# Hand-operated caulking gun for 310 ml cartridges

## Who and why
Builders, window fitters and householders who seal joints with stiff sealant. They need a gun that pushes hard, stops cleanly and lasts on site.

## What it must do
- Push the cartridge's piston with 1 kN for a firm squeeze of 200 N.
- Move the piston at least 9 mm for each full squeeze at that thrust.
- Empty the whole cartridge.
- Keep its pressure when the hand opens, even with oil on the working parts.
- Let the same hand drop the pressure. With no pressure left, this takes 10 N at most.
- Change cartridges by hand, with nothing loose to lose.
- Open grip of 100 mm at most, palm to fingers, at the middle of the hand lever.

## Strength and life
- An occasional thrust of 1.5 kN leaves no lasting damage.
- 1,000 cartridges.

## Size and mass
- Empty and closed up for storage: 400 mm long, 240 mm high and 100 mm wide at most.
- 700 g at most without a cartridge.
- Hangs from a 6 mm nail, or from a rail up to 20 mm thick.

## What it must fit
- Rigid cartridges 47 to 50 mm outside, with a 46 mm bore, 215 to 222 mm long.
- Nozzle thread 15 mm, at the middle of the cartridge's front end.
- The cartridge's own piston seals the tube.

## Environment
- Outdoor building sites: rain, dust, smeared sealant, oily or gloved hands, drops into a tool bag.

## Volume
- 100,000 a year.

Processes and suppliers are open.

---

## What a squeeze has to do

A 46 mm bore has an area of 1,662 mm². So 1 kN puts 0.6 MPa on the sealant, 1 mm of travel gives 1.7 ml, and 310 ml takes 187 mm. At about 9 mm a squeeze, 1,000 cartridges are some 21,000 squeezes.

The thrust runs in a loop: piston, rod, drive, trigger, pivot, frame, front wall, cartridge. The fingers and the reaction from the drive push the trigger the same way, so the pivot carries 1,000 + 200 = 1,200 N. When the hand opens, the brake takes the thrust alone. I also allow for a 100 N pull when the rod is hauled back.

## Choosing the layout

| Choice | Taken | Rejected, and why |
| --- | --- | --- |
| Cradle | Open half-barrel, cast in one with the handle | Closed tube: about 95 g more, so some 720 g before its cap, which is also a loose part |
| | | Pressed-steel half-barrel: 151 g at 1 mm, against 134 g for the cast half-ring, and the full thrust crosses a joint |
| Frame metal | Aluminium | Zinc: the half-ring alone goes from 134 to 328 g, which breaks the 700 g limit |
| Drive | Smooth rod gripped by tilting plates | Toothed rod and pawl: at 3 mm pitch the rod can fall back 3 mm, or 5 ml, between squeezes |
| Rod | 7.94 mm bar | 6.35 mm bar: up to 1,370 MPa in bending at 1.5 kN, above the core's yield of about 750 |

The cradle is 50.6 mm inside and 238 mm long. The drive, brake and pull hook sit behind it. With the rod pushed in, the gun is 355 mm long.

## Making plates grip an oily rod

A plate pushed off centre tilts until two edges of its hole bite. It locks by friction alone if the coefficient exceeds the distance between those edges, divided by twice the push's offset from the rod.

- **Drive plates.** The edges lie 2.9 mm apart along the rod, and the offset is 20.5 mm at its least. They lock from 2.9 / 41 = 0.071. Without the countersink in the hole it would be 0.09.
- **Brake plate.** The edges lie 2.2 mm apart and the fulcrum is 15.5 mm off, so it locks from 2.2 / 31 = 0.071.

An oily rod may give only 0.08. The holes are therefore 8.05 mm, close to the rod, and the brake plate's countersink is 11.8 mm across. With 8.2 mm holes and an 11 mm countersink the drive plates would lock only from 3.35 / 41 = 0.082 and the brake plate from 3.0 / 31 = 0.10, so both kinds would slip. The closer edges are loaded harder, and 0.071 leaves little to spare. So the plates are 54 HRC and the rod's skin 42 HRC, for the edges to bed into the rod and stay sharp. I count on that bite for the margin, and it needs testing.

One drive plate would load its edges with 1,000 × 23.0 / 2.9 = 7.9 kN. Three plates bring this down to 2.6 kN each, for a bite repeated thousands of times. The single brake plate loads its edges with 1,000 × 15.5 / 2.2 = 7.0 kN.

## Letting go on the way back

A single return spring on the plates' tails, 16 mm off the rod, could lock the plates backward at a friction of 0.09. So the main spring sits round the rod and a light one presses the tails. Together they push with 13 N open and 37 N shut, at most 2.7 mm off the rod. Locking backward would then need a friction of 0.5.

The brake spring holds the brake plate cocked against a lug of the frame. A rod moving forward drags the plate upright; a rod pushed back jams it.

## Trigger: force against stroke

The drive rivet sits 14 mm from the pivot and the trigger swings 49°. The plates move 11.4 mm, of which about 1.3 mm goes into tilting them, so the rod advances 10.1 mm.

Fingers centred 90 mm from the pivot need 1,000 × 14 / 90 = 156 N before springs and friction, and an estimated 185 to 200 N with them. A 16 mm spacing would need 178 N before them and 210 to 230 N with them, which is past the limit.

The short spacing costs advance: in 8.2 mm holes it would leave an estimated 8.3 mm under load. In the 8.05 mm holes the plates tilt 3.3° instead of 5.9°, and 23 × (tan 5.9° − tan 3.3°) wins back about 1 mm, for an estimated 9.0 to 9.3 mm, depending on how much deeper the harder-loaded edges bed in.

## Rod and guides

The rod slides in two 8.2 mm bores, with 0.26 mm of play. The brake's couple bends it: 1,000 × 15.5 / 49.1 mm³ = 316 MPa, or 474 MPa at 1.5 kN. The drive plates' couple bends it more, by at most 1,000 × 23.0 / 49.1 = 468 MPa, or 703 MPa at 1.5 kN, still below the core's yield. Mild steel would be at or past yield there, so the rod is alloy steel.

## Pieces, materials and processes

| Piece | Material | Process at 100,000 a year | What it asks of the shape |
| --- | --- | --- | --- |
| Frame | Aluminium A380 | Die cast, drilled in a jig, powder coated | Parting on the middle plane, slides for the cradle and the brake spring's pocket, 2° general draft |
| Trigger | Aluminium A380 | Die cast, step-drilled, powder coated | Drafted hollow, open to the rear |
| Rivets (2) | Steel C10C | Cold headed, zinc plated, head painted, tail upset at assembly | A shoulder to set against |
| Drive plates (3), brake plate | 42CrMo4 | Stamped, reamed, hardened, zinc plated, baked | One 3.42 mm strip; no slot narrower than that |
| Rod | 42CrMo4 | Sawn from drawn bar, turned, induction hardened, zinc plated | Stock diameter |
| Springs (3) | Spring steel | Coiled, zinc plated | Closed ends |
| Disc | PA6-GF30 | Moulded | Ribs, draft |
| Hook | PA6-GF30 | Moulded over the rod's tail | A groove and knurl in the rod |

Bought: one M5 lock nut to ISO 7040 and two M5 washers to ISO 7093. The rear washer, 15 mm across, spreads 1 kN to an average of 6.5 MPa on the nylon disc.

## Threading it together

1. Mould the hook onto the rod.
2. Put both return springs in the frame's window, held squeezed by a comb, then the three drive plates.
3. Add the brake spring and the brake plate.
4. Feed the rod in from the rear. Its cone and the countersinks line up the plates.
5. Grease and fit the trigger, and set both rivets.
6. Fit washer, disc, washer and nut. The socket reaches the nut through the 26 mm nozzle slot.

## Check against the brief

The model does not yet have one change due before release: it still has a single brake plate on a lug with no steel seat, with lug and hook not yet moved back.

- **Cartridge fit: met at nominal sizes.** With the disc drawn back, about 222.5 mm is clear. Casting tolerance and the coat can use up the last 0.5 mm; a 222 mm cartridge then goes in tail first, over the disc. A 47 mm cartridge lies 1.8 mm low, and the 38 mm disc still clears its bore by 2.2 mm, or about 1 mm with the rod tilted by its play. Its 15 mm nozzle thread clears the 26 mm slot by 13 − 7.5 − 1.8 = 3.7 mm.
- **1 kN from 200 N: to be tested** at 90 mm from the pivot. The lever alone takes 156 N, which leaves 200 − 156 = 44 N for springs and friction; they take an estimated 28 to 46 N, so there may be nothing to spare. An estimated 150 to 165 N does it near the trigger's tip, but the open grip there is about 110 mm.
- **9 mm a squeeze: to be tested.** 10.1 mm by geometry; an estimated 9.0 to 9.3 mm at full thrust.
- **Emptying: met.** Travel is 223 mm, up to the front wall.
- **Holding pressure with oil: to be tested.** By friction alone the plates lock from 0.071, against 0.08 on an oily rod; the rest of the margin is the bite. This is the main risk. The holes are to be tried at their widest, on the thinnest rod.
- **Release: met with no pressure left; to be tested under pressure.** The spring's 11 N × 15.5 / 46 is about 4 N at the thumb. Under pressure it is heavier, an estimated 65 N at 300 N trapped. Above that, the user first eases the trigger in to take the load off the brake.
- **Changing cartridges: met.** Nothing comes off.
- **Open grip: met,** about 95 mm at the middle of the hand lever.
- **1.5 kN: missed on local dents.** The brake marks the rod and dents the lug. Before release the lug needs a hard steel seat, and the brake a second plate to share the load, with lug and hook 3.4 mm further back to make room. How the seat is held in the lug, and how two plates cock and square together on it, has still to be worked out; how far the rod is still marked has to be tested. The frame's peak is an estimated 117 MPa against a yield of 160, and the pivot rivet bends at some 255 MPa, near the yield of its soft steel; both are to be tested, and so is the disc's rear washer, which may dish.
- **1,000 cartridges: to be tested.** The drive rivet is not hardened; I expect about 0.1 mm of wear, which the plates follow.
- **Size: met,** at 355 × 217 × 87 mm, or 358 mm long with the second brake plate.
- **Mass: to be weighed;** the estimate is 626 g, and some 25 g more with the second brake plate.
- **Hanging: met.** Each hook arm takes a 6 mm nail or a 20 mm rail in its 24 mm wide saddle. The ear's 8.2 mm hole runs along the gun, so it suits a cord, not a nail in a wall.
- **Rain, dust, smeared sealant, oily or gloved hands, and drops: to be tested.** The steel is zinc plated and the castings are powder coated.

design.py (build123d, millimetres) builds the pieces and their assembly, and ends with product, the parts list, where each made piece names the folder of its shop programs. Its other words: bodies: what moves as one, the first standing still; joins: how the copies of a body hold; joints: a tree, each at 0 in the pose drawn; after: joints that move first; holds_by: the pair that keeps a setting, or hand, or load; stops: copies that meet at the end of a range; followers: pushed along until they touch; springs: their two ends; order: each copy with the way it comes from, and how far; show: about six seconds of the product at work; stands: false if it is held, hung or bolted down; set: formed after fitting; yearly: how many are made in a year; spec: the ratings, loads, sizes and flows of such a product; aside: pushed off its place meanwhile.

FILE: design.py
"""Caulking gun for 310 ml cartridges: die-cast cradle, smooth rod, three-plate friction drive.

The rod's axis is Z, with the nozzle end at +Z and the handle at +X; z = 0 is the back of the cradle.
Outlines are lists of corners (x, z, corner radius).
"""
from math import acos, atan, cos, degrees, hypot, radians, sin, tan

from build123d import *


DRAFT, EDGE = 2, 0.8        # die castings: draft, and the radius of edges and fillets
MOULD_DRAFT = 0.7           # bores and ribs of the mouldings

# Cradle; mates with a 310 ml sealant cartridge, 47 to 50 across and 215 to 222 long, which drops in clear of the drawn-back disc
CRADLE_R, CRADLE_WALL, CRADLE_L = 25.3, 2.5, 238
REAR_WALL, FRONT_WALL, WALL_EDGE, NOZZLE_SLOT = 5.5, 4.5, 1.2, 26
INSIDE_DRAFT, END_DRAFT = 1.2, 1
CRADLE_OUT = CRADLE_R + CRADLE_WALL
CRADLE_FRONT = REAR_WALL + CRADLE_L
CRADLE_END = CRADLE_FRONT + FRONT_WALL
RIM_X, REAR_KNEE, FRONT_KNEE, SHOULDER_X, HORN_X = -8.5, 14, CRADLE_FRONT - 6.5, -20.5, -17
BEAD_R, BEAD_Y = 2.3, CRADLE_R + 2
EAR_X, EAR_R = -35.5, 10    # hanging eye, drilled like the guides
BEAD = [(-19, 2.8), (RIM_X, REAR_KNEE), (RIM_X, FRONT_KNEE), (-15.5, CRADLE_END - 2.7)]
CRADLE_SIDE = [(30, 0, 0), (-50, 0, 0), (-50, REAR_WALL + 0.5, 0), (SHOULDER_X + 1, REAR_WALL + 0.5, 0), (RIM_X - 1, REAR_KNEE + 1, 0),
               (RIM_X - 1, FRONT_KNEE, 0), (HORN_X, CRADLE_FRONT + 1, 0), (HORN_X, CRADLE_END, 0), (30, CRADLE_END, 0)]

# Trigger and rivets; each _HALF is from the middle plane to one side
PIVOT_X, PIVOT_Z, PIN_PITCH = 34.5, -34.5, 14
TRIGGER_ANGLE, TRIGGER_SWING = 35, 49       # it stops on the lower bar when open, and on the handle when shut
HEAD_HALF, LEVER_HALF, HEAD_END, LEVER_START, TRIGGER_EDGE = 11, 9.5, 21, 29, 1.5
HOLLOW_HALF, HOLLOW_FILLET = 7.1, 0.6
RIVET_HEAD_D, RIVET_HEAD_H, RIVET_EDGE = 8, 1.5, 0.6
RIVET_D, RIVET_HOLE, RIVET_NECK_R = 5.9, 6, 0.2
# Each rivet's shoulder seats in the far cheek, on the cone of a step drill, so that setting its tail can't pinch the cheeks
RIVET_TAIL_D, RIVET_TAIL_HOLE, RIVET_STEP, DRILL_POINT = 4.5, 4.6, 8, 118
DRIVE_X = PIVOT_X - PIN_PITCH * cos(radians(TRIGGER_ANGLE))
DRIVE_Z = PIVOT_Z - PIN_PITCH * sin(radians(TRIGGER_ANGLE))
STROKE = PIN_PITCH * (sin(radians(TRIGGER_ANGLE)) + sin(radians(TRIGGER_SWING - TRIGGER_ANGLE)))
# The trigger's own X runs from the drive rivet through the pivot, which is its origin
TRIGGER = [(-26.3, 11, 10), (-4, 11.2, 40), (14, 19.5, 40), (26.8, 30, 3), (31.5, 30, 2.5), (38.5, 19.3, 6), (72, 17.6, 110),
           (114.5, 2.6, 25), (130.5, 10, 1.9), (132.5, 6.3, 1.9), (117, -7.2, 24), (72, 2.3, 150), (27, 1.8, 110),
           (-10, -10.7, 20), (-26.3, -10.5, 10)]
HOLLOW = [(-32, -15, 0), (-32, 36, 0), (12.2, 36, 0), (12.2, 13.8, 1), (29, 27.3, 2), (37, 16.3, 8), (71.5, 14.6, 107),
          (114, -0.3, 28), (138, 6, 0), (138, -15, 0)]

# Rod: the hook is moulded onto its tail, and the disc sits on a stud at its front shoulder
ROD_D = 7.938               # 5/16 in bar, the nearest stock to 8
ROD_FRONT, ROD_REAR = 226, -91
ROD_L = ROD_FRONT - ROD_REAR
STUD_D, STUD_PITCH, STUD_L, THREAD_L, TIP_CHAMFER = 5, 0.8, 13.5, 9.5, 0.6      # M5
LEAD_IN, LEAD_IN_L = 0.6, 1                 # cone behind the shoulder, which threads the plates
GROOVE_Z, GROOVE_D, GROOVE_W, KNURL = 2.5, 6.4, 2, (6, 14)          # key the hook; from the rod's tail
WASHER_D, WASHER_HOLE, WASHER_T = 15, 5.3, 1                        # ISO 7093 M5, one on each side of the disc's seat
NUT_AF, NUT_H, NUT_COLLAR = 8, 4.7, 1.5                             # ISO 7040 M5

# Plates: square to the rod they slide on it; pushed off centre they tilt, and the edges of their holes bite it.
# The drive rivet tilts the drive plates and carries the rod forward; the brake plate, tilted by its spring
# about the fulcrum of the lug, lets the rod forward and locks it against the cartridge's back pressure.
# Each hole is countersunk from behind: that leads the rod in, and leaves a land short enough to bite an oily rod.
GRIP_HOLE, DRIVE_SINK, BRAKE_SINK = 8.05, 10, 11.8
PLATE_T, PLATE_COUNT = 3.42, 3
DRIVE_LAND, BRAKE_LAND = (PLATE_T - (sink - GRIP_HOLE) / 2 for sink in (DRIVE_SINK, BRAKE_SINK))
PLATE_HRC, ROD_HRC = 54, 42     # the plates are the harder, so that their edges bed into the rod's skin and stay sharp
BITE = 0.02                 # how far a biting edge beds in (0.05 on the brake at full thrust)
DRIVE_TILT, BRAKE_TILT = (degrees(acos((ROD_D - 2 * BITE) / hypot(GRIP_HOLE, t)) - atan(t / GRIP_HOLE)) for t in (DRIVE_LAND, BRAKE_LAND))
PLATE_REST = DRIVE_Z + RIVET_D / 2
PLATE_FRONT = PLATE_REST + PLATE_COUNT * PLATE_T
ADVANCE = STROKE - DRIVE_X * tan(radians(DRIVE_TILT))       # the rest of the stroke tilts the plates until they bite
FULCRUM_X, FULCRUM_Z, BRAKE_TOP = -15.5, -62.5, -17.5
BRAKE_HINGE = (FULCRUM_X, 0, FULCRUM_Z + PLATE_T - BRAKE_LAND / 2)
BRAKE_Z = BRAKE_HINGE[2] + FULCRUM_X * tan(radians(BRAKE_TILT))
FORK_W, FORK_ROOT, LUG_WEB_X = 5, -10, -11.4
# Half outlines (x, y, corner radius)
DRIVE_PLATE = [(-10, 9.5, 4), (6, 9.5, 2), (8, 6, 2), (25, 6, 3)]
BRAKE_PLATE = [(FORK_ROOT, FORK_W / 2, 2.2), (BRAKE_TOP, FORK_W / 2, 1.4), (BRAKE_TOP, 8.5, 1.4), (-2, 13, 25), (32.5, 6, 4)]

# Body and handle
STRAP_HALF, BODY_HALF, POST_HALF, BLADE_HALF, RIB_HALF, WEB_HALF, PALM_HALF = 7, 4.5, 4.4, 3, 4, 2, 6
RIB_EDGE, BLADE_EDGE, PALM_CROWN, DIMPLE_DEPTH, MARK_DEPTH = 3, 1.5, 2, 1.5, 0.3
FRONT_BOSS_D, REAR_BOSS_D, BORE_D = 14.5, 16, 8.2
WINDOW_FRONT, WINDOW_TOP, WINDOW_BOTTOM, BODY_REAR = -9.5, -19.7, 26.5, -55
LUG_X, LUG_END = -9.5, -71.3
LUG_Z = FULCRUM_Z + FORK_W / 2 * tan(radians(DRAFT))    # at the parting; it falls to the fulcrum under the fork's tines
PEG_X, PEG_D, PEG_L = 16, 8.6, 4
POCKET_D, POCKET_FLOOR, BORE_SINK = 13, -50, 10     # seat of the brake spring, and lead-in of the rear guide
PIVOT_BOSS_D, PIVOT_BOSS_HALF = 12, 6.6
SUNK = 2                                    # the body's outlines start inside the rear wall
NIB_Z = FULCRUM_Z + PLATE_T                 # stops the brake plate when it stands square
DRIVE_ROOM = DRIVE_Z - RIVET_D / 2 - 1.65   # the drive rivet clears the window's rounded corner by 0.5
# Top bar, rear wall of the window, back of the handle, nib and brake lug
STRAP = [(-23, SUNK, 0), (WINDOW_TOP, SUNK, 0), (WINDOW_TOP, -50.5, 9), (13, -50.5, 2), (21.5, -57.6, 11), (31, -52, 3),
         (41, -55.3, 6), (49.5, -53, 4), (51, -60.5, 4), (59, -67.8, 3), (67, -60.5, 14), (171.5, -72.7, 1.5),
         (171, -77, 1.5), (156, -77, 40), (69, -64.8, 8), (60.5, -75.3, 2.5), (45, -60, 42), (29, -55.7, 10),
         (23, -57.9, 6), (19.5, -57.5, 0), (19.3, NIB_Z, 1.2), (16.3, NIB_Z, 1.2), (16.3, -56.3, 0), (14, BODY_REAR, 3),
         (-16, BODY_REAR, 4), (-20, -51.5, 1), (-20, LUG_Z, 2.5), (FULCRUM_X, LUG_Z, 8), (LUG_X, -63.8, 2),
         (LUG_X, LUG_END, 2.5), (-16, LUG_END, 5), (-23, -63.5, 0)]
TOP_RIB = [(-28.3, SUNK, 0), (-21, SUNK, 0), (-21, -65, 0), (-28.3, -55.5, 4)]
# Front post, lower bar and neck of the handle
BODY = [(-21, SUNK, 0), (25.3, SUNK, 0), (52, -43.5, 5), (63.5, -45.6, 0), (71, -63, 0), (67, -63, 0), (60.8, -48.3, 1),
        (50.5, -45.3, 1), (46.3, -39.5, 1), (31, -46, 4), (31, -54, 0), (22, -56.4, 0), (13, -53, 0), (5, -53, 0), (5, DRIVE_ROOM, 0),
        (WINDOW_BOTTOM, DRIVE_ROOM, 4.5), (WINDOW_BOTTOM, -14, 8), (22.5, WINDOW_FRONT, 2), (-12, WINDOW_FRONT, 2),
        (-17, -13, 2), (-21, -13, 0)]
BLADE = [(62.5, -45.6, 0), (170, -65.8, 5), (172.3, -75, 2), (157, -75.3, 0), (69, -63.2, 0)]
PALM = [(33, -54.9, 0), (45.5, -59.8, 40), (60.3, -75, 2.5), (69, -64.6, 8), (155, -76.9, 50), (167.5, -74.7, 0)]
# Rear post; its corner at the top bar has a plain, generous radius
POST = [(-21.5, -33.4, 0), (WINDOW_TOP - 0.1, -33.4, 0), (WINDOW_TOP - 0.1, PLATE_REST - 0.2, 5), (0, PLATE_REST - 0.2, 0), (0, -52, 0), (-21.5, -52, 0)]
# Web in the brake lug, and sunk panel at the handle's root
LUG_WEB = [(-21.5, -51, 0), (LUG_WEB_X, -51, 0), (LUG_WEB_X, -65, 0), (-21.5, -63.5, 0)]
PANEL = [(30, -40, 0), (46.5, -37.5, 0), (51.5, -44.5, 0), (62, -47, 0), (68, -62.5, 0), (59.5, -70, 0), (45, -58.5, 0), (29, -54.3, 0)]
DIMPLE = [(40.5, -56.8, 1), (49.3, -55.5, 2), (49.3, -61.8, 1.8)]
# Ejector marks: x, z, diameter, height of the face
MARKS = [(-15, -5.5, 5.5, BODY_HALF), (16, -5.5, 5.5, BODY_HALF), (-12.5, -68.3, 3.6, STRAP_HALF), (34, -55.2, 3, STRAP_HALF),
         (59.5, -55.5, 6, WEB_HALF), (89, -54.8, 6, BLADE_HALF), (134, -62.5, 5.5, BLADE_HALF),
         (-5, 6, 8, CRADLE_OUT), (-4, CRADLE_FRONT - 1, 6, CRADLE_OUT)]

# Springs. The one on the rod does the returning; the one on the plates' tails is light, so that their joint push
# stays within 3 of the rod and can't lock the plates on it on their way back
RETURN_D, RETURN_WIRE, RETURN_COILS = 12.5, 1, 4
TAIL_D, TAIL_WIRE, TAIL_COILS = 11, 0.7, 5.5
BRAKE_D, BRAKE_WIRE = 12, 0.9
RETURN_FREE, TAIL_FREE, BRAKE_FREE, BRAKE_COILS = 27, 24, 16, 3
RETURN_L = WINDOW_FRONT - PLATE_FRONT
BRAKE_SEAT = BRAKE_Z + BRAKE_LAND / 2 + BRAKE_D / 2 * tan(radians(BRAKE_TILT))
BRAKE_SPRING_L = POCKET_FLOOR - BRAKE_SEAT

# Disc; z = 0 is the back of its hub
DISC_D, DISC_RIM = 38, 4
DISC_L, RIB_END_R = 13, 12  # the ribs are cut short, so that it draws back clear of the cartridge
DISC_T, DISC_RIB_T, DISC_RIBS, DISC_HUB_D = 3, 2.2, 4, 21
SEAT_T, SEAT_HOLE, NUT_ROOM = 4, 5.2, 15.5                      # a socket reaches the nut through the nozzle slot
DISC_Z = ROD_FRONT + WASHER_T
ROD_BACK = REAR_WALL + WASHER_D / 2 * tan(radians(INSIDE_DRAFT)) - ROD_FRONT
ROD_AHEAD = CRADLE_FRONT - DISC_D / 2 * tan(radians(INSIDE_DRAFT)) - (DISC_Z + DISC_L)

# Hook; z = 0 lies in its hub, at HOOK_Z. Each arm is a broad saddle for a finger, with a flank behind it
HOOK_Z, HUB_FRONT, HUB_REAR, HUB_FRONT_D, HUB_REAR_D, HOOK_TURN = -87, 15.5, -18.5, 15.5, 16.5, -61
RECESS_D = 11               # cores the hub behind the rod
SADDLE_ROOT_HALF, SADDLE_TIP_HALF, FLANK_HALF, ARM_EDGE = 5, 3, 2.2, 2
SADDLE = [(1, 11, 0), (7, 11, 0), (8.3, -11.5, 12), (32.7, -11.5, 12), (36.8, 6.8, 2.9), (43.4, 5.8, 2.9), (36.3, -16, 16),
          (4, -16, 16.5), (1, 5, 0)]
FLANK = [(3, -4, 0), (18, -14.5, 12), (32.7, -11.3, 10), (37.3, 3, 2.2), (42.1, 2, 2.2), (36.3, -23.8, 24), (10.5, -22.5, 3),
         (6.5, -16.5, 0), (3, -16.5, 0)]
LIFT = 109.9                # the hook's arms are the lowest place


def outline(corners, plane=Plane.XZ):
    with BuildSketch(plane) as sketch:
        with BuildLine():
            FilletPolyline([c[:2] for c in corners], radius=[c[2] for c in corners], close=True)
        make_face()
    return sketch.sketch


def both_sides(half):
    """A whole outline from the corners on one side of X."""
    return half + [(x, -y, r) for x, y, r in reversed(half)]


def drafted(sketch, depth, angle, plane=Plane.XY):
    """A sketch of the XY plane, extruded with draft and stood on the given plane."""
    with BuildPart() as part:
        extrude(sketch, depth)
        draft(part.faces().filter_by(Axis.Z, reverse=True), Plane.XY, angle)
    return plane * part.part


def slab(corners, half, edge=0.0, angle=DRAFT):
    """An outline drawn from the parting plane to both sides, with draft and rounded edges."""
    with BuildPart() as part:
        add(drafted(outline(corners, Plane.XY), half, angle, Plane.XZ))
        if edge:
            fillet(part.faces().sort_by(Axis.Y)[0].edges(), edge)
        mirror(about=Plane.XZ)
    return part.part


def recesses(corners, face, depth, angle):
    """A cutter that sinks an outline into both side faces."""
    one = drafted(outline(corners, Plane.XY), depth, angle, Plane.XZ.offset(-face))
    return one + one.mirror(Plane.XZ)


def side_faces(part, half):
    return part.faces().filter_by(Plane.XZ).filter_by(lambda f: abs(abs(f.center().Y) - half) < 0.01)


def rectangle(x0, x1, z0, z1):
    return [(x0, z0, 0), (x1, z0, 0), (x1, z1, 0), (x0, z1, 0)]


def trough(radius, z0, z1, angle=0, top=-60):
    """A U section along Z that opens toward -X."""
    flare = radius - top * tan(radians(angle))
    with BuildPart() as part:
        with BuildSketch(Plane.XY.offset(z0)):
            with BuildLine():
                ThreePointArc((0, radius), (radius, 0), (0, -radius))
                Polyline((0, -radius), (top, -flare), (top, flare), (0, radius))
            make_face()
        extrude(amount=z1 - z0)
    return part.part


def cartridge_room():
    """The inside of the cradle, drafted for a slide that leaves toward -X."""
    lean = tan(radians(INSIDE_DRAFT))
    with BuildPart() as room:
        add(trough(CRADLE_R, 0, CRADLE_END, INSIDE_DRAFT))
        with BuildSketch(Plane.XZ):
            Polygon(*[(x, REAR_WALL + x * lean) for x in (-55, 30)], *[(x, CRADLE_FRONT - x * lean) for x in (30, -55)], align=None)
        extrude(amount=30, both=True, mode=Mode.INTERSECT)
        fillet([e for e in room.edges() if e.bounding_box().size.Z < 5 and e.center().X > -50], EDGE)
    return room.part


def make_cradle():
    room = cartridge_room()
    with BuildPart() as cradle:
        # shell, with the ear of the rear wall
        with BuildSketch():
            with BuildLine():
                side = FilletPolyline((0, CRADLE_OUT), (SHOULDER_X, CRADLE_OUT), (SHOULDER_X - 2, EAR_R + 1), (EAR_X, EAR_R), radius=[3, 5])
                mirror(side, Plane.XZ)
                ThreePointArc((0, CRADLE_OUT), (CRADLE_OUT, 0), (0, -CRADLE_OUT))
                ThreePointArc((EAR_X, EAR_R), (EAR_X - EAR_R, 0), (EAR_X, -EAR_R))
            make_face()
        extrude(amount=CRADLE_END)
        add(slab(CRADLE_SIDE, 30, angle=END_DRAFT), mode=Mode.INTERSECT)
        add(room, mode=Mode.SUBTRACT)
        add(trough(NOZZLE_SLOT / 2, CRADLE_FRONT - 2, CRADLE_END + 5, DRAFT), mode=Mode.SUBTRACT)
        ends = [e for e in cradle.edges() if not 1 < e.center().Z < CRADLE_END - 1 and abs(e.center().Y) > 0.1]
        ear = [e for e in cradle.edges() if e.center().X < SHOULDER_X and abs(e.center().Z - REAR_WALL) < WALL_EDGE
               and 0.1 < abs(e.center().Y) < CRADLE_R - 1]
        fillet(ends + ear, WALL_EDGE)
        # bead along both rims
        with BuildPart(mode=Mode.PRIVATE) as bead:
            with BuildLine(Plane.XZ.offset(BEAD_Y)) as path:
                FilletPolyline(BEAD, radius=3)
            with BuildSketch(Plane(path.line @ 0, z_dir=path.line % 0)):
                Circle(BEAD_R)
            sweep()
            fillet(bead.faces().filter_by(GeomType.PLANE).edges(), 1.5)
            mirror(about=Plane.XZ)
        add(bead.part)
        add(room, mode=Mode.SUBTRACT)
    return cradle.part


def spring_pocket():
    with BuildSketch() as mouth:
        Circle(POCKET_D / 2)
    return drafted(mouth.sketch, POCKET_FLOOR - BODY_REAR, DRAFT, Plane.XY.offset(BODY_REAR))


def make_frame_casting():
    with BuildPart() as frame:
        add(make_cradle())
        add(slab(STRAP, STRAP_HALF, EDGE))
        add(slab(TOP_RIB, RIB_HALF, RIB_EDGE))
        add(slab(BODY, BODY_HALF, EDGE))
        add(slab(BLADE, BLADE_HALF, BLADE_EDGE))
        add(slab(POST, POST_HALF))
        add(slab(LUG_WEB, WEB_HALF))
        add(slab(PANEL, WEB_HALF))
        # crown on the back of the handle, for the palm
        with BuildLine(Plane.XZ) as path:
            FilletPolyline([c[:2] for c in PALM], radius=[c[2] for c in PALM[1:-1]])
        with BuildSketch(Plane(path.line @ 0, x_dir=(0, 1, 0), z_dir=path.line % 0)):
            Ellipse(PALM_HALF, PALM_CROWN)
        sweep()
        # guide bosses of the rod
        for d, z0, z1 in ((FRONT_BOSS_D, WINDOW_FRONT, SUNK), (REAR_BOSS_D, BODY_REAR, PLATE_REST)):
            add(slab(rectangle(-9, 9, z0, z1), 9) & Solid.make_cylinder(d / 2, 30, Plane.XY.offset(z0 - 5)))
        # peg of the tail spring
        with BuildPart(Plane((PEG_X, 0, WINDOW_FRONT))) as peg:
            Cylinder(PEG_D / 2, 2 * PEG_L)
            fillet(peg.edges().sort_by(Axis.Z)[0], 1.5)
        # bosses at the pivot
        for side in (1, -1):
            with BuildSketch(Plane.XZ.offset(side * (BODY_HALF - 1))):
                with Locations((PIVOT_X, PIVOT_Z)):
                    Circle(PIVOT_BOSS_D / 2)
            extrude(amount=side * (PIVOT_BOSS_HALF - BODY_HALF + 1), taper=DRAFT)
        # fillets where the webs meet the ribs; the web that the brake plate straddles stays square
        roots = []
        for web in side_faces(frame.part, POST_HALF) + side_faces(frame.part, WEB_HALF).filter_by(lambda f: f.center().X > 0):
            roots += [e for e in web.outer_wire().edges() if e.is_interior]
        for blade in side_faces(frame.part, BLADE_HALF).filter_by(lambda f: f.center().X > 0):
            roots.append(blade.edges().sort_by(SortBy.LENGTH)[-2:].sort_by(Axis.Z)[0])
        fillet(roots, EDGE)
        add(recesses(DIMPLE, STRAP_HALF, DIMPLE_DEPTH, 5), mode=Mode.SUBTRACT)
        for x, z, d, face in MARKS:
            with Locations(Plane.XZ.offset(face - MARK_DEPTH) * Pos(x, z)):
                Cylinder(d / 2, MARK_DEPTH, align=(Align.CENTER, Align.CENTER, Align.MIN), mode=Mode.SUBTRACT)
        add(spring_pocket(), mode=Mode.SUBTRACT)
    return frame.part


def make_frame():
    with BuildPart() as frame:
        add(make_frame_casting())
        with Locations(Plane((0, 0, POCKET_FLOOR), z_dir=(0, 0, -1))):
            CounterSinkHole(BORE_D / 2, BORE_SINK / 2, depth=REAR_WALL + 1 - POCKET_FLOOR, counter_sink_angle=90)
        with Locations((EAR_X, 0, 0)):
            Hole(BORE_D / 2)
        with Locations(Plane.XZ * Pos(PIVOT_X, PIVOT_Z)):
            Hole(RIVET_HOLE / 2)
    return frame.part

def trigger_hollow():
    """The room between the cheeks and in the lever, drafted for a slide that leaves toward -Z."""
    with BuildPart() as hollow:
        extrude(outline(HOLLOW), HEAD_HALF, both=True)
        wedge = [(z, HOLLOW_HALF - z * tan(radians(DRAFT)), 0) for z in (-20, 40)]
        extrude(outline(both_sides(wedge), Plane.ZY), 150, both=True, mode=Mode.INTERSECT)
        floor = [e for e in hollow.edges() if abs(e.center().Y) > 1 and 10 < e.center().X < 137 and -5 < e.center().Z < 30]
        fillet(floor, HOLLOW_FILLET)
    return hollow.part


def make_trigger_casting():
    with BuildPart() as trigger:
        add(slab(TRIGGER, HEAD_HALF + 1))
        plan = [(-40, HEAD_HALF, 0), (HEAD_END, HEAD_HALF, 5), (LEVER_START, LEVER_HALF, 5), (140, LEVER_HALF, 0)]
        extrude(outline(both_sides(plan), Plane.XY), 40, both=True, mode=Mode.INTERSECT)
        sides = [e for e in trigger.edges() if abs(e.center().Y) > LEVER_HALF - 0.1]
        fillet([e for e in sides if e.bounding_box().size.X > 0.01], TRIGGER_EDGE)
        add(trigger_hollow(), mode=Mode.SUBTRACT)
    return trigger.part


def step_depth(d):
    """How far from the middle plane the cone in the far cheek has narrowed to d."""
    return RIVET_STEP + (RIVET_HOLE - d) / 2 / tan(radians(DRILL_POINT / 2))

def make_trigger():
    step_hole = [(RIVET_HOLE, -HEAD_HALF), (RIVET_HOLE, RIVET_STEP), (RIVET_TAIL_HOLE, step_depth(RIVET_TAIL_HOLE)), (RIVET_TAIL_HOLE, HEAD_HALF)]
    with BuildPart() as trigger:
        add(make_trigger_casting())
        for x in (0, -PIN_PITCH):
            with BuildSketch(Plane.XY):
                Polygon((x, -HEAD_HALF), *[(x + d / 2, y) for d, y in step_hole], (x, HEAD_HALF), align=None)
            revolve(axis=Axis((x, 0, 0), (0, 1, 0)), mode=Mode.SUBTRACT)
    return trigger.part


def rivet_section(tail):
    """Head, shank and shoulder, after the given corners of the tail."""
    top = HEAD_HALF + RIVET_HEAD_H
    shoulder = [(d / 2, -step_depth(d), 0) for d in (RIVET_TAIL_D, RIVET_D)]
    head = [(RIVET_D / 2, HEAD_HALF, RIVET_NECK_R), (RIVET_HEAD_D / 2, HEAD_HALF, 0), (RIVET_HEAD_D / 2, top, RIVET_EDGE), (0, top, 0)]
    return outline(tail + shoulder + head)


def make_rivet():
    """As set, with a flat head on each cheek."""
    end, r = -HEAD_HALF - RIVET_HEAD_H, RIVET_HEAD_D / 2
    with BuildPart() as rivet:
        add(rivet_section([(0, end, 0), (r, end, RIVET_EDGE), (r, -HEAD_HALF, 0), (RIVET_TAIL_D / 2, -HEAD_HALF, 0)]))
        revolve()
    return rivet.part


def make_plate(half_outline, land, sink):
    """Origin in the middle of the hole's land."""
    with BuildPart() as plate:
        extrude(outline(both_sides(half_outline), Plane.XY.offset(land / 2)), PLATE_T, dir=(0, 0, -1))
        with Locations(Plane((0, 0, land / 2 - PLATE_T), z_dir=(0, 0, -1))):
            CounterSinkHole(GRIP_HOLE / 2, sink / 2, counter_sink_angle=90)
    return plate.part


def make_drive_plate():
    return make_plate(DRIVE_PLATE, DRIVE_LAND, DRIVE_SINK)


def make_brake_plate():
    return make_plate(BRAKE_PLATE, BRAKE_LAND, BRAKE_SINK)


def ring(outer, inner, length):
    with BuildPart() as part:
        with BuildSketch():
            Circle(outer / 2)
            Circle(inner / 2, mode=Mode.SUBTRACT)
        extrude(amount=length)
    return part.part


def make_return_spring():
    return ring(RETURN_D, RETURN_D - 2 * RETURN_WIRE, RETURN_L)


def make_tail_spring():
    return ring(TAIL_D, TAIL_D - 2 * TAIL_WIRE, RETURN_L)


def make_brake_spring():
    return ring(BRAKE_D, BRAKE_D - 2 * BRAKE_WIRE, BRAKE_SPRING_L)


def make_rod():
    """z = 0 is its tail."""
    r, stud, tip = ROD_D / 2, STUD_D / 2, ROD_L + STUD_L
    with BuildPart() as rod:
        with BuildSketch(Plane.XZ):
            Polygon((0, 0), (r, 0), (r, ROD_L - LEAD_IN_L), (r - LEAD_IN, ROD_L), (stud, ROD_L),
                    (stud, tip - TIP_CHAMFER), (stud - TIP_CHAMFER, tip), (0, tip), align=None)
            with Locations((GROOVE_D / 2, GROOVE_Z)):
                Rectangle(r, GROOVE_W, align=Align.MIN, mode=Mode.SUBTRACT)
        revolve()
    return rod.part


def make_disc():
    """It enters the 46 bore of the cartridge."""
    back, rim = DISC_L - DISC_T, DISC_L - DISC_RIM
    r, hub, room, hole, lean = DISC_D / 2, DISC_HUB_D / 2, NUT_ROOM / 2, SEAT_HOLE / 2, tan(radians(MOULD_DRAFT))
    with BuildPart() as disc:
        add(outline([(hole, 0, 0), (hole, SEAT_T, 0), (room, SEAT_T, 0.3), (room + (DISC_L - SEAT_T) * lean, DISC_L, 0.8), (r, DISC_L, 0),
                     (r - DISC_RIM * lean, rim, 0.8), (r - 2.2, rim, 0.5), (r - 2.6, back, 0), (hub + 0.3, back, 1.5), (hub, 0, 0.8)]))
        revolve()
        with BuildPart(mode=Mode.PRIVATE) as rib:
            with BuildSketch(Plane.XY.offset(back)):
                Rectangle(2 * DISC_D, DISC_RIB_T)
            extrude(amount=-back, taper=MOULD_DRAFT)
            with BuildSketch(Plane.XZ):
                Polygon((hub - 1, back), (hub - 1, 1), (RIB_END_R, 1), (r - 1.5, back), align=None)
            extrude(amount=DISC_RIB_T, both=True, mode=Mode.INTERSECT)
        with PolarLocations(0, DISC_RIBS):
            add(rib.part)
    return disc.part


def hook_insert():
    """The rod, as it lies in the hook."""
    return Pos(0, 0, ROD_REAR - HOOK_Z) * make_rod()


def hook_recess():
    with BuildPart() as recess:
        with BuildSketch(Plane.XY.offset(ROD_REAR - HOOK_Z)):
            Circle(RECESS_D / 2)
        extrude(amount=HOOK_Z + HUB_REAR - ROD_REAR, taper=-MOULD_DRAFT)
    return recess.part


def make_hook():
    with BuildPart() as hook:
        add(slab(SADDLE, SADDLE_ROOT_HALF + 1, angle=1))
        plan = [(0, SADDLE_ROOT_HALF, 0), (45, SADDLE_TIP_HALF, 0)]
        extrude(outline(both_sides(plan), Plane.XY), 30, both=True, mode=Mode.INTERSECT)
        fillet([e for e in hook.edges() if abs(e.center().Y) > SADDLE_TIP_HALF and e.center().X > 4.5], ARM_EDGE)
        add(slab(FLANK, FLANK_HALF, ARM_EDGE))
        mirror(about=Plane.YZ)
        add(outline([(0, HUB_FRONT, 0), (HUB_FRONT_D / 2, HUB_FRONT, 0.8), (HUB_REAR_D / 2, HUB_REAR, 0.8), (0, HUB_REAR, 0)]))
        revolve()
        add([hook_insert(), hook_recess()], mode=Mode.SUBTRACT)
    return hook.part


def make_nut():
    with BuildPart() as nut:
        with BuildSketch():
            RegularPolygon(NUT_AF / 2, 6, major_radius=False)
        extrude(amount=NUT_H)
        with Locations((0, 0, NUT_H)):
            Cone(0.47 * NUT_AF, 0.4 * NUT_AF, NUT_COLLAR, align=(Align.CENTER, Align.CENTER, Align.MIN))
        Hole(STUD_D / 2)
    return nut.part


def at(x, y, z):
    return [x, y, z + LIFT]


if __name__ == "__main__":
    rivet, plate, washer = make_rivet(), make_drive_plate(), ring(WASHER_D, WASHER_HOLE, WASHER_T)
    turned = Rot(0, 0, HOOK_TURN)
    assembly = Compound(children=[
        Location(at(0, 0, 0)) * make_frame(),  # Frame-1
        Location(at(PIVOT_X, 0, PIVOT_Z), (0, -TRIGGER_ANGLE, 0)) * make_trigger(),  # Trigger-1
        Location(at(PIVOT_X, 0, PIVOT_Z), (90, 0, 0)) * rivet,  # Rivet-1
        Location(at(DRIVE_X, 0, DRIVE_Z), (90, 0, 0)) * rivet,  # Rivet-2
        *[Location(at(0, 0, PLATE_REST + (k + 1) * PLATE_T - DRIVE_LAND / 2)) * plate for k in range(PLATE_COUNT)],  # Drive plate
        Location(at(0, 0, PLATE_FRONT)) * make_return_spring(),  # Return spring-1
        Location(at(PEG_X, 0, PLATE_FRONT)) * make_tail_spring(),  # Tail spring-1
        Location(at(0, 0, BRAKE_Z), (0, BRAKE_TILT, 0)) * make_brake_plate(),  # Brake plate-1
        Location(at(0, 0, BRAKE_SEAT)) * make_brake_spring(),  # Brake spring-1
        Location(at(0, 0, ROD_REAR)) * make_rod(),  # Rod-1
        Location(at(0, 0, HOOK_Z)) * turned * make_hook(),  # Hook-1
        Location(at(0, 0, DISC_Z)) * turned * make_disc(),  # Disc-1
        *[Location(at(0, 0, z)) * washer for z in (ROD_FRONT, DISC_Z + SEAT_T)],  # Disc washer
        Location(at(0, 0, DISC_Z + SEAT_T + WASHER_T)) * make_nut(),  # Disc nut-1
    ])

YELLOW = "#f2a912 paint"
PLATES = [f"Drive plate-{k + 1}" for k in range(PLATE_COUNT)]
SQUEEZE, THRUST = 200, 1000
SHOW_ROD = -120
product = {
    "name": "Caulking gun",
    "yearly": 100000,
    "pieces": {
        "Frame": {"folder": "frame", "material": "aluminium A380", "finish": YELLOW},
        "Trigger": {"folder": "trigger", "material": "aluminium A380", "finish": YELLOW},
        "Rivet": {"folder": "rivet", "material": "cold-heading steel C10C", "finish": YELLOW, "set": True},    # its set head stays zinc
        "Drive plate": {"folder": "drive_plate", "material": "alloy steel 42CrMo4", "finish": "zinc steel"},
        "Brake plate": {"folder": "brake_plate", "material": "alloy steel 42CrMo4", "finish": "zinc steel"},
        "Return spring": {"folder": "return_spring", "material": "spring steel", "finish": "zinc steel"},
        "Tail spring": {"folder": "tail_spring", "material": "spring steel", "finish": "zinc steel"},
        "Brake spring": {"folder": "brake_spring", "material": "spring steel", "finish": "zinc steel"},
        "Rod": {"folder": "rod", "material": "alloy steel 42CrMo4", "finish": "zinc steel"},    # the cocked plates bend it
        "Disc": {"folder": "disc", "material": "PA6-GF30", "finish": "black plastic"},
        "Hook": {"folder": "hook", "material": "PA6-GF30", "finish": "black plastic"},
        "Disc nut": {"bought": "ISO7040 M5"},
        "Disc washer": {"bought": "large or penny washer ISO7093 M5, 15 x 1, zinc steel", "material": "mild steel", "finish": "zinc steel", "grams": 1.2},
    },
    "bodies": {
        "frame": ["Frame-1"],
        "trigger": ["Trigger-1", "Rivet-1", "Rivet-2"],
        "plates": PLATES,   # three loose plates that move as one
        "brake": ["Brake plate-1"],
        "rod": ["Rod-1", "Disc-1", "Hook-1", "Disc washer-1", "Disc washer-2", "Disc nut-1"],
    },
    "joins": [["Rivet-1", "Trigger-1", "stake"], ["Rivet-2", "Trigger-1", "stake"], ["Hook-1", "Rod-1", "overmould"]],
    "joints": [
        {"name": "trigger", "type": "hinge", "on": "frame", "moves": "trigger", "at": at(PIVOT_X, 0, PIVOT_Z), "axis": [0, 1, 0], "range": [0, TRIGGER_SWING]},
        # under load they also tilt by DRIVE_TILT
        {"name": "plates", "type": "slide", "on": "frame", "moves": "plates", "at": at(0, 0, PLATE_REST), "axis": [0, 0, 1], "range": [0, STROKE]},
        # it has no pin, but rocks on the fulcrum of the lug
        {"name": "brake", "type": "hinge", "on": "frame", "moves": "brake", "at": at(*BRAKE_HINGE), "axis": [0, -1, 0], "range": [0, BRAKE_TILT]},
        # the brake plate, cocked by its spring, locks it backward only; forward it slips through without a release
        {"name": "rod", "type": "turn-slide", "on": "frame", "moves": "rod", "at": at(0, 0, 0), "axis": [0, 0, 1],
         "range": {"slide": [ROD_BACK, ROD_AHEAD]}, "after": {"brake": BRAKE_TILT}, "holds_by": ["Brake plate-1", "Rod-1"]},
    ],
    "stops": [
        {"joint": "trigger", "at": 0, "between": ["Trigger-1", "Frame-1"]},
        {"joint": "trigger", "at": TRIGGER_SWING, "between": ["Trigger-1", "Frame-1"]},
        {"joint": "plates", "at": 0, "between": ["Drive plate-1", "Frame-1"]},
        {"joint": "brake", "at": BRAKE_TILT, "between": ["Brake plate-1", "Frame-1"]},
        {"joint": "rod.slide", "at": ROD_BACK, "between": ["Disc washer-1", "Frame-1"]},
        {"joint": "rod.slide", "at": ROD_AHEAD, "between": ["Disc-1", "Frame-1"]},
    ],
    "followers": [{"joint": "plates", "between": ["Drive plate-1", "Rivet-2"], "toward": -1}],
    "springs": [
        {"copy": "Return spring-1", "from": ["plates", at(0, 0, PLATE_FRONT)], "to": ["frame", at(0, 0, WINDOW_FRONT)]},
        {"copy": "Tail spring-1", "from": ["plates", at(PEG_X, 0, PLATE_FRONT)], "to": ["frame", at(PEG_X, 0, WINDOW_FRONT)]},
        {"copy": "Brake spring-1", "from": ["brake", at(0, 0, BRAKE_SEAT)], "to": ["frame", at(0, 0, POCKET_FLOOR)]},
    ],
    "order": [
        {"put": ["Frame-1"]},
        # a comb holds the springs squeezed while the rod's stud and cone pick up the countersunk plates
        {"put": ["Tail spring-1"], "path": [[0, 0, -PEG_L - 1], [0, -40, 0]]},
        {"put": ["Return spring-1"], "from": [0, -1, 0], "travel": 40},
        *[{"put": [name], "from": [0, -1, 0], "travel": 40} for name in PLATES],
        {"put": ["Brake spring-1"], "from": [0, 0, -1], "travel": 30},
        {"put": ["Brake plate-1"], "path": [[9, 0, -9 * tan(radians(BRAKE_TILT))], [0, -40, 0]]},
        # the rod comes with the hook moulded on, and holds plates and springs before the trigger is greased and riveted
        {"group": "rod", "steps": [{"put": ["Rod-1"]}, {"put": ["Hook-1"], "from": [0, 0, -1], "travel": 40}]},
        {"put": ["@rod"], "from": [0, 0, -1], "travel": 340},
        {"put": ["Trigger-1"], "from": [cos(radians(TRIGGER_ANGLE)), 0, sin(radians(TRIGGER_ANGLE))], "travel": 60},
        {"put": ["Rivet-1", "Rivet-2"], "from": [0, -1, 0], "travel": 40},
        # the hook holds the rod while the nut is run on
        {"put": ["Disc washer-1"], "from": [0, 0, 1], "travel": 40},
        {"put": ["Disc-1"], "from": [-1, 0, 0], "travel": 60, "aside": {"Rod-1": [0, 0, -30], "Hook-1": [0, 0, -30], "Disc washer-1": [0, 0, -30]}},
        {"put": ["Disc washer-2"], "from": [0, 0, 1], "travel": 40},
        {"put": ["Disc nut-1"], "from": [0, 0, 1], "travel": 40},
    ],
    "show": [
        {"move": {"brake": BRAKE_TILT}, "seconds": 0.3},
        {"move": {"rod.slide": SHOW_ROD}, "seconds": 1.2},
        {"move": {"brake": 0}, "seconds": 0.3},
        *[step for k in (1, 2, 3) for step in (
            {"move": {"trigger": TRIGGER_SWING, "rod.slide": SHOW_ROD + k * ADVANCE}, "seconds": 0.9},
            {"move": {"trigger": 0}, "seconds": 0.5})],
    ],
    "stands": False,
    "spec": {
        # the work is done by the rod, which gets ADVANCE of the plates' stroke
        "work": [{"drive": "trigger", "by": "hand", "out": "plates", "travel": STROKE, "newtons": THRUST}],
        # the cartridge bears on the whole face of the disc and round the front wall; each is given as one point
        "loads": [{"joint": "trigger", "newtons": SQUEEZE},
                  {"on": "Disc-1", "newtons": THRUST, "way": [0, 0, -1], "at": at(0, 0, DISC_Z + SEAT_T)},
                  {"on": "Frame-1", "newtons": THRUST, "way": [0, 0, 1], "at": at(CRADLE_R - 4, 0, CRADLE_FRONT)}],
    },
}
